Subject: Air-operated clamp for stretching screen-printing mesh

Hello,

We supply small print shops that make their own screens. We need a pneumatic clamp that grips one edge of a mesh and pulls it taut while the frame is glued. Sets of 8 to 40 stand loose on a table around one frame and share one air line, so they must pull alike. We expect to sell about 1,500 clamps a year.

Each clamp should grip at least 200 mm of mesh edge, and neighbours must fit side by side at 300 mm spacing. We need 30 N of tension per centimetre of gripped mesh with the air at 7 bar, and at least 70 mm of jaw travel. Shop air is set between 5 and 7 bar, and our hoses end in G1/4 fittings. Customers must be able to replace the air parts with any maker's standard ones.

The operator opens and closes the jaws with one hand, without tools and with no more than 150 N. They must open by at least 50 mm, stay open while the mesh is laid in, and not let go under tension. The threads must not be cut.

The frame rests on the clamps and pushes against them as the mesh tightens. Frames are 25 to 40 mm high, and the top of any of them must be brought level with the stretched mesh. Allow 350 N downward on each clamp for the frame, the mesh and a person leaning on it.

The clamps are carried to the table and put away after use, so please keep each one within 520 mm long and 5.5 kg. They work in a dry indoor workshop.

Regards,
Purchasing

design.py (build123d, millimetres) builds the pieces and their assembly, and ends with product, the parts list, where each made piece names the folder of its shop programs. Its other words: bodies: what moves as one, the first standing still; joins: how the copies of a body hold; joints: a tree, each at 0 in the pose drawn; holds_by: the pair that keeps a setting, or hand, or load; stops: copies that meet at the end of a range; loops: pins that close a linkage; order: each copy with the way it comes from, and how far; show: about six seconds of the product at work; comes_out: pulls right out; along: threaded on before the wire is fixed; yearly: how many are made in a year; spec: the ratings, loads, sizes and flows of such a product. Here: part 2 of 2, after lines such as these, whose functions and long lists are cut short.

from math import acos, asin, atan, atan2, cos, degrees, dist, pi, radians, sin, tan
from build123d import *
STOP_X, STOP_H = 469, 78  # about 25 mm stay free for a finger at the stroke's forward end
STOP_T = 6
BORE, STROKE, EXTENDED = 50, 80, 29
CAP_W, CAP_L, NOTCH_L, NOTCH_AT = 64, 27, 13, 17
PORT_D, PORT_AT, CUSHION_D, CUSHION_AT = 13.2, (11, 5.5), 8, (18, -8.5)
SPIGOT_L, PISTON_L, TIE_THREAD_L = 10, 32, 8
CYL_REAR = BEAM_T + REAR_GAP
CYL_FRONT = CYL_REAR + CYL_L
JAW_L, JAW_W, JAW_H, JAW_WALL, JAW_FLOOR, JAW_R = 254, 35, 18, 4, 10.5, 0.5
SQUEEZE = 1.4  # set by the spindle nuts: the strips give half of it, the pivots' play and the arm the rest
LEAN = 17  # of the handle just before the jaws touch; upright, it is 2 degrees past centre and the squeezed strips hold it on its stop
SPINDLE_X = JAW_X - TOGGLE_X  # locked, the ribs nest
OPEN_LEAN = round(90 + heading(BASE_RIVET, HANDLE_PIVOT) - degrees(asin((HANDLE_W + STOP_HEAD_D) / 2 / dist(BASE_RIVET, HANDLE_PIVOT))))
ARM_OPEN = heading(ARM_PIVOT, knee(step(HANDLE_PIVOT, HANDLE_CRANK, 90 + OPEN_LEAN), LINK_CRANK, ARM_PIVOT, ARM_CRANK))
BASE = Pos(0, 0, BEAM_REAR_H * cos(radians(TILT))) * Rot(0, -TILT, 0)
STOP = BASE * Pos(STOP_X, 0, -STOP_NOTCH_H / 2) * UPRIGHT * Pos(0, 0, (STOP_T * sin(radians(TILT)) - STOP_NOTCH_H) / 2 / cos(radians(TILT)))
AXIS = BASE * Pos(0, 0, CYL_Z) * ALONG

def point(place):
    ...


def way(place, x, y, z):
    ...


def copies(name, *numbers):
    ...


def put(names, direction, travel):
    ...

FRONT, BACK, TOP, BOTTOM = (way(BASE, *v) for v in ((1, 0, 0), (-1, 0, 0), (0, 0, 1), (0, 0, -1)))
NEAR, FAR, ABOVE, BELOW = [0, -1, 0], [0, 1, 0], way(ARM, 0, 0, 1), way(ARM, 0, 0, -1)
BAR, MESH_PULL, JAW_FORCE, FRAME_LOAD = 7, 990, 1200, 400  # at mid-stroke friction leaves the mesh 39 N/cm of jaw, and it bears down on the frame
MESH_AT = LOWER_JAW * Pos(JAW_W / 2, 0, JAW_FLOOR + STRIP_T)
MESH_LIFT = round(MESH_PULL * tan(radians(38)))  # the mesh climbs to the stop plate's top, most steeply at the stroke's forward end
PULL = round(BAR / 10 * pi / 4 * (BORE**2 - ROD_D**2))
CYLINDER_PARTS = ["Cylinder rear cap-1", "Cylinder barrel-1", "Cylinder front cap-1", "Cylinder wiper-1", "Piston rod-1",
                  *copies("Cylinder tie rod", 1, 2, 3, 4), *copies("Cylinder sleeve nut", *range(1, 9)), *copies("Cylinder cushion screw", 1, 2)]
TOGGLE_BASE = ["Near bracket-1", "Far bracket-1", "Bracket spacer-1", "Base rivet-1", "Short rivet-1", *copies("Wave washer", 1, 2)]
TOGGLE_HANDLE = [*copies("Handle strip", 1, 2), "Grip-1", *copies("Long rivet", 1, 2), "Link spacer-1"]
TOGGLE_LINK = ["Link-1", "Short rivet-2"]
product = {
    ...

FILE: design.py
    "order": [
        {"put": ["Beam-1"]},
        put(["Boss-1"], [0, 0, 1], 30), put(["Rear plate-1"], BACK, 30), put(["Front lug-1"], TOP, 30),
        put(["Stop plate-1"], [0, 0, 1], 40), put(["Foot-1"], BOTTOM, 30),
        {"group": "drive", "steps": [{"put": CYLINDER_PARTS}, put(["Rod nut-1"], FRONT, 45), put(["Coupling-1"], FRONT, 40)]},
        put(["@drive"], TOP, 60),
        {"put": copies("Lug screw", 1, 2), "path": [way(BASE, 45, 0, 0), way(BASE, 0, 0, 80)]}, put(copies("Rear screw", 1, 2), BACK, 25),
        {"group": "lower jaw", "steps": [{"put": ["Lower jaw-1"]}, put(["Grip strip-1"], TOP, 30)]},
        {"group": "slide", "steps": [{"put": ["Carriage-1"]}, put(["@lower jaw"], TOP, 40), put(copies("Jaw screw", 1, 2), BOTTOM, 40)]},
        put(["Slide pad-1"], NEAR, 80), put(["@slide"], TOP, 60),
        put(["Slide pad-2"], BOTTOM, 50), put(copies("Guide bush", 1, 2), BOTTOM, 50), put(["Keeper plate-1"], BOTTOM, 50),
        put(copies("Guide screw", 1, 2), BOTTOM, 60),
        {"group": "spindle", "steps": [{"put": ["Spindle-1"]}, put(["Spindle nut-1"], BELOW, 85), put(["Spindle washer-1"], BELOW, 85)]},
        {"group": "upper jaw", "steps": [{"put": ["Upper jaw-1"]}, put(["Grip strip-2"], BELOW, 30)]},
        {"group": "clamp", "steps": [
            {"put": [*TOGGLE_BASE, *TOGGLE_HANDLE, *TOGGLE_LINK, "Arm-1"]}, put(["@spindle"], ABOVE, 80), put(["Spindle washer-2"], BELOW, 60),
            put(["Spindle nut-2"], BELOW, 60), put(["Spindle nut-3"], BELOW, 30), put(["@upper jaw"], BELOW, 30)]},
        put(["@clamp"], TOP, 60),
        put(copies("Bracket washer", 1, 2, 3, 4), TOP, 30), put(copies("Spring washer", 1, 2, 3, 4), TOP, 30),
        put(copies("Bracket bolt", 1, 2, 3, 4), TOP, 30),
        put(["Levelling screw-1"], [0, 0, 1], 60),
    ],

    "show": [
        {"move": {"handle": LEAN - OPEN_LEAN, "level": -1440}, "seconds": 1.2},
        {"move": {"stroke": STROKE - EXTENDED}, "seconds": 1},
        {"move": {"handle": LEAN}, "seconds": 1.4},
        {"move": {"stroke": -EXTENDED}, "seconds": 1.8},
        {"move": {"handle": 0, "stroke": 0, "level": 0}, "seconds": 0.8},
    ],
    "spec": {
        "size": [None, JAW_L, None],
        "grams": 5500,
        "mates": [["Cylinder front cap-1", "G1/4"], ["Cylinder rear cap-1", "G1/4"]],
        "work": [{"drive": "stroke", "by": "fluid", "out": "slide", "travel": STROKE, "newtons": MESH_PULL, "rated": PULL},
                 {"drive": "handle", "by": "hand", "out": "arm", "travel": ARM_OPEN},
                 # the squeeze comes only in the handle's last 14 degrees, near dead centre, and takes about 90 N at the grip
                 {"drive": "handle", "by": "hand", "out": "arm", "travel": degrees(SQUEEZE / SPINDLE_X), "newtons": JAW_FORCE * SPINDLE_X}],
        # each port only fills and vents its own side of the piston
        "flows": [{"of": "air", "bar": BAR, "bore": 4, "in": point(AXIS * Pos(-PORT_AT[1], 3 - CAP_W / 2, face + inward * PORT_AT[0])),
                   "out": point(AXIS * Pos(0, -BORE / 3, face + inward * (CAP_L + SPIGOT_L + 5)))} for face, inward in ((CYL_REAR, 1), (CYL_FRONT, -1))],
        "loads": [{"on": "Stop plate-1", "newtons": MESH_PULL, "way": [-1, 0, 0], "at": point(STOP * Pos(STOP_T / 2, 0, STOP_H))},
                  {"on": "Levelling screw-1", "newtons": FRAME_LOAD, "way": [0, 0, -1]},
                  {"on": "Lower jaw-1", "newtons": MESH_PULL, "way": FRONT},
                  {"on": "Upper jaw-1", "newtons": MESH_LIFT, "way": TOP, "at": point(MESH_AT)},
                  {"on": "Upper jaw-1", "newtons": MESH_PULL / 2, "way": FRONT, "at": point(MESH_AT)},
                  {"on": "Upper jaw-1", "newtons": JAW_FORCE, "way": ABOVE}],
    },
}
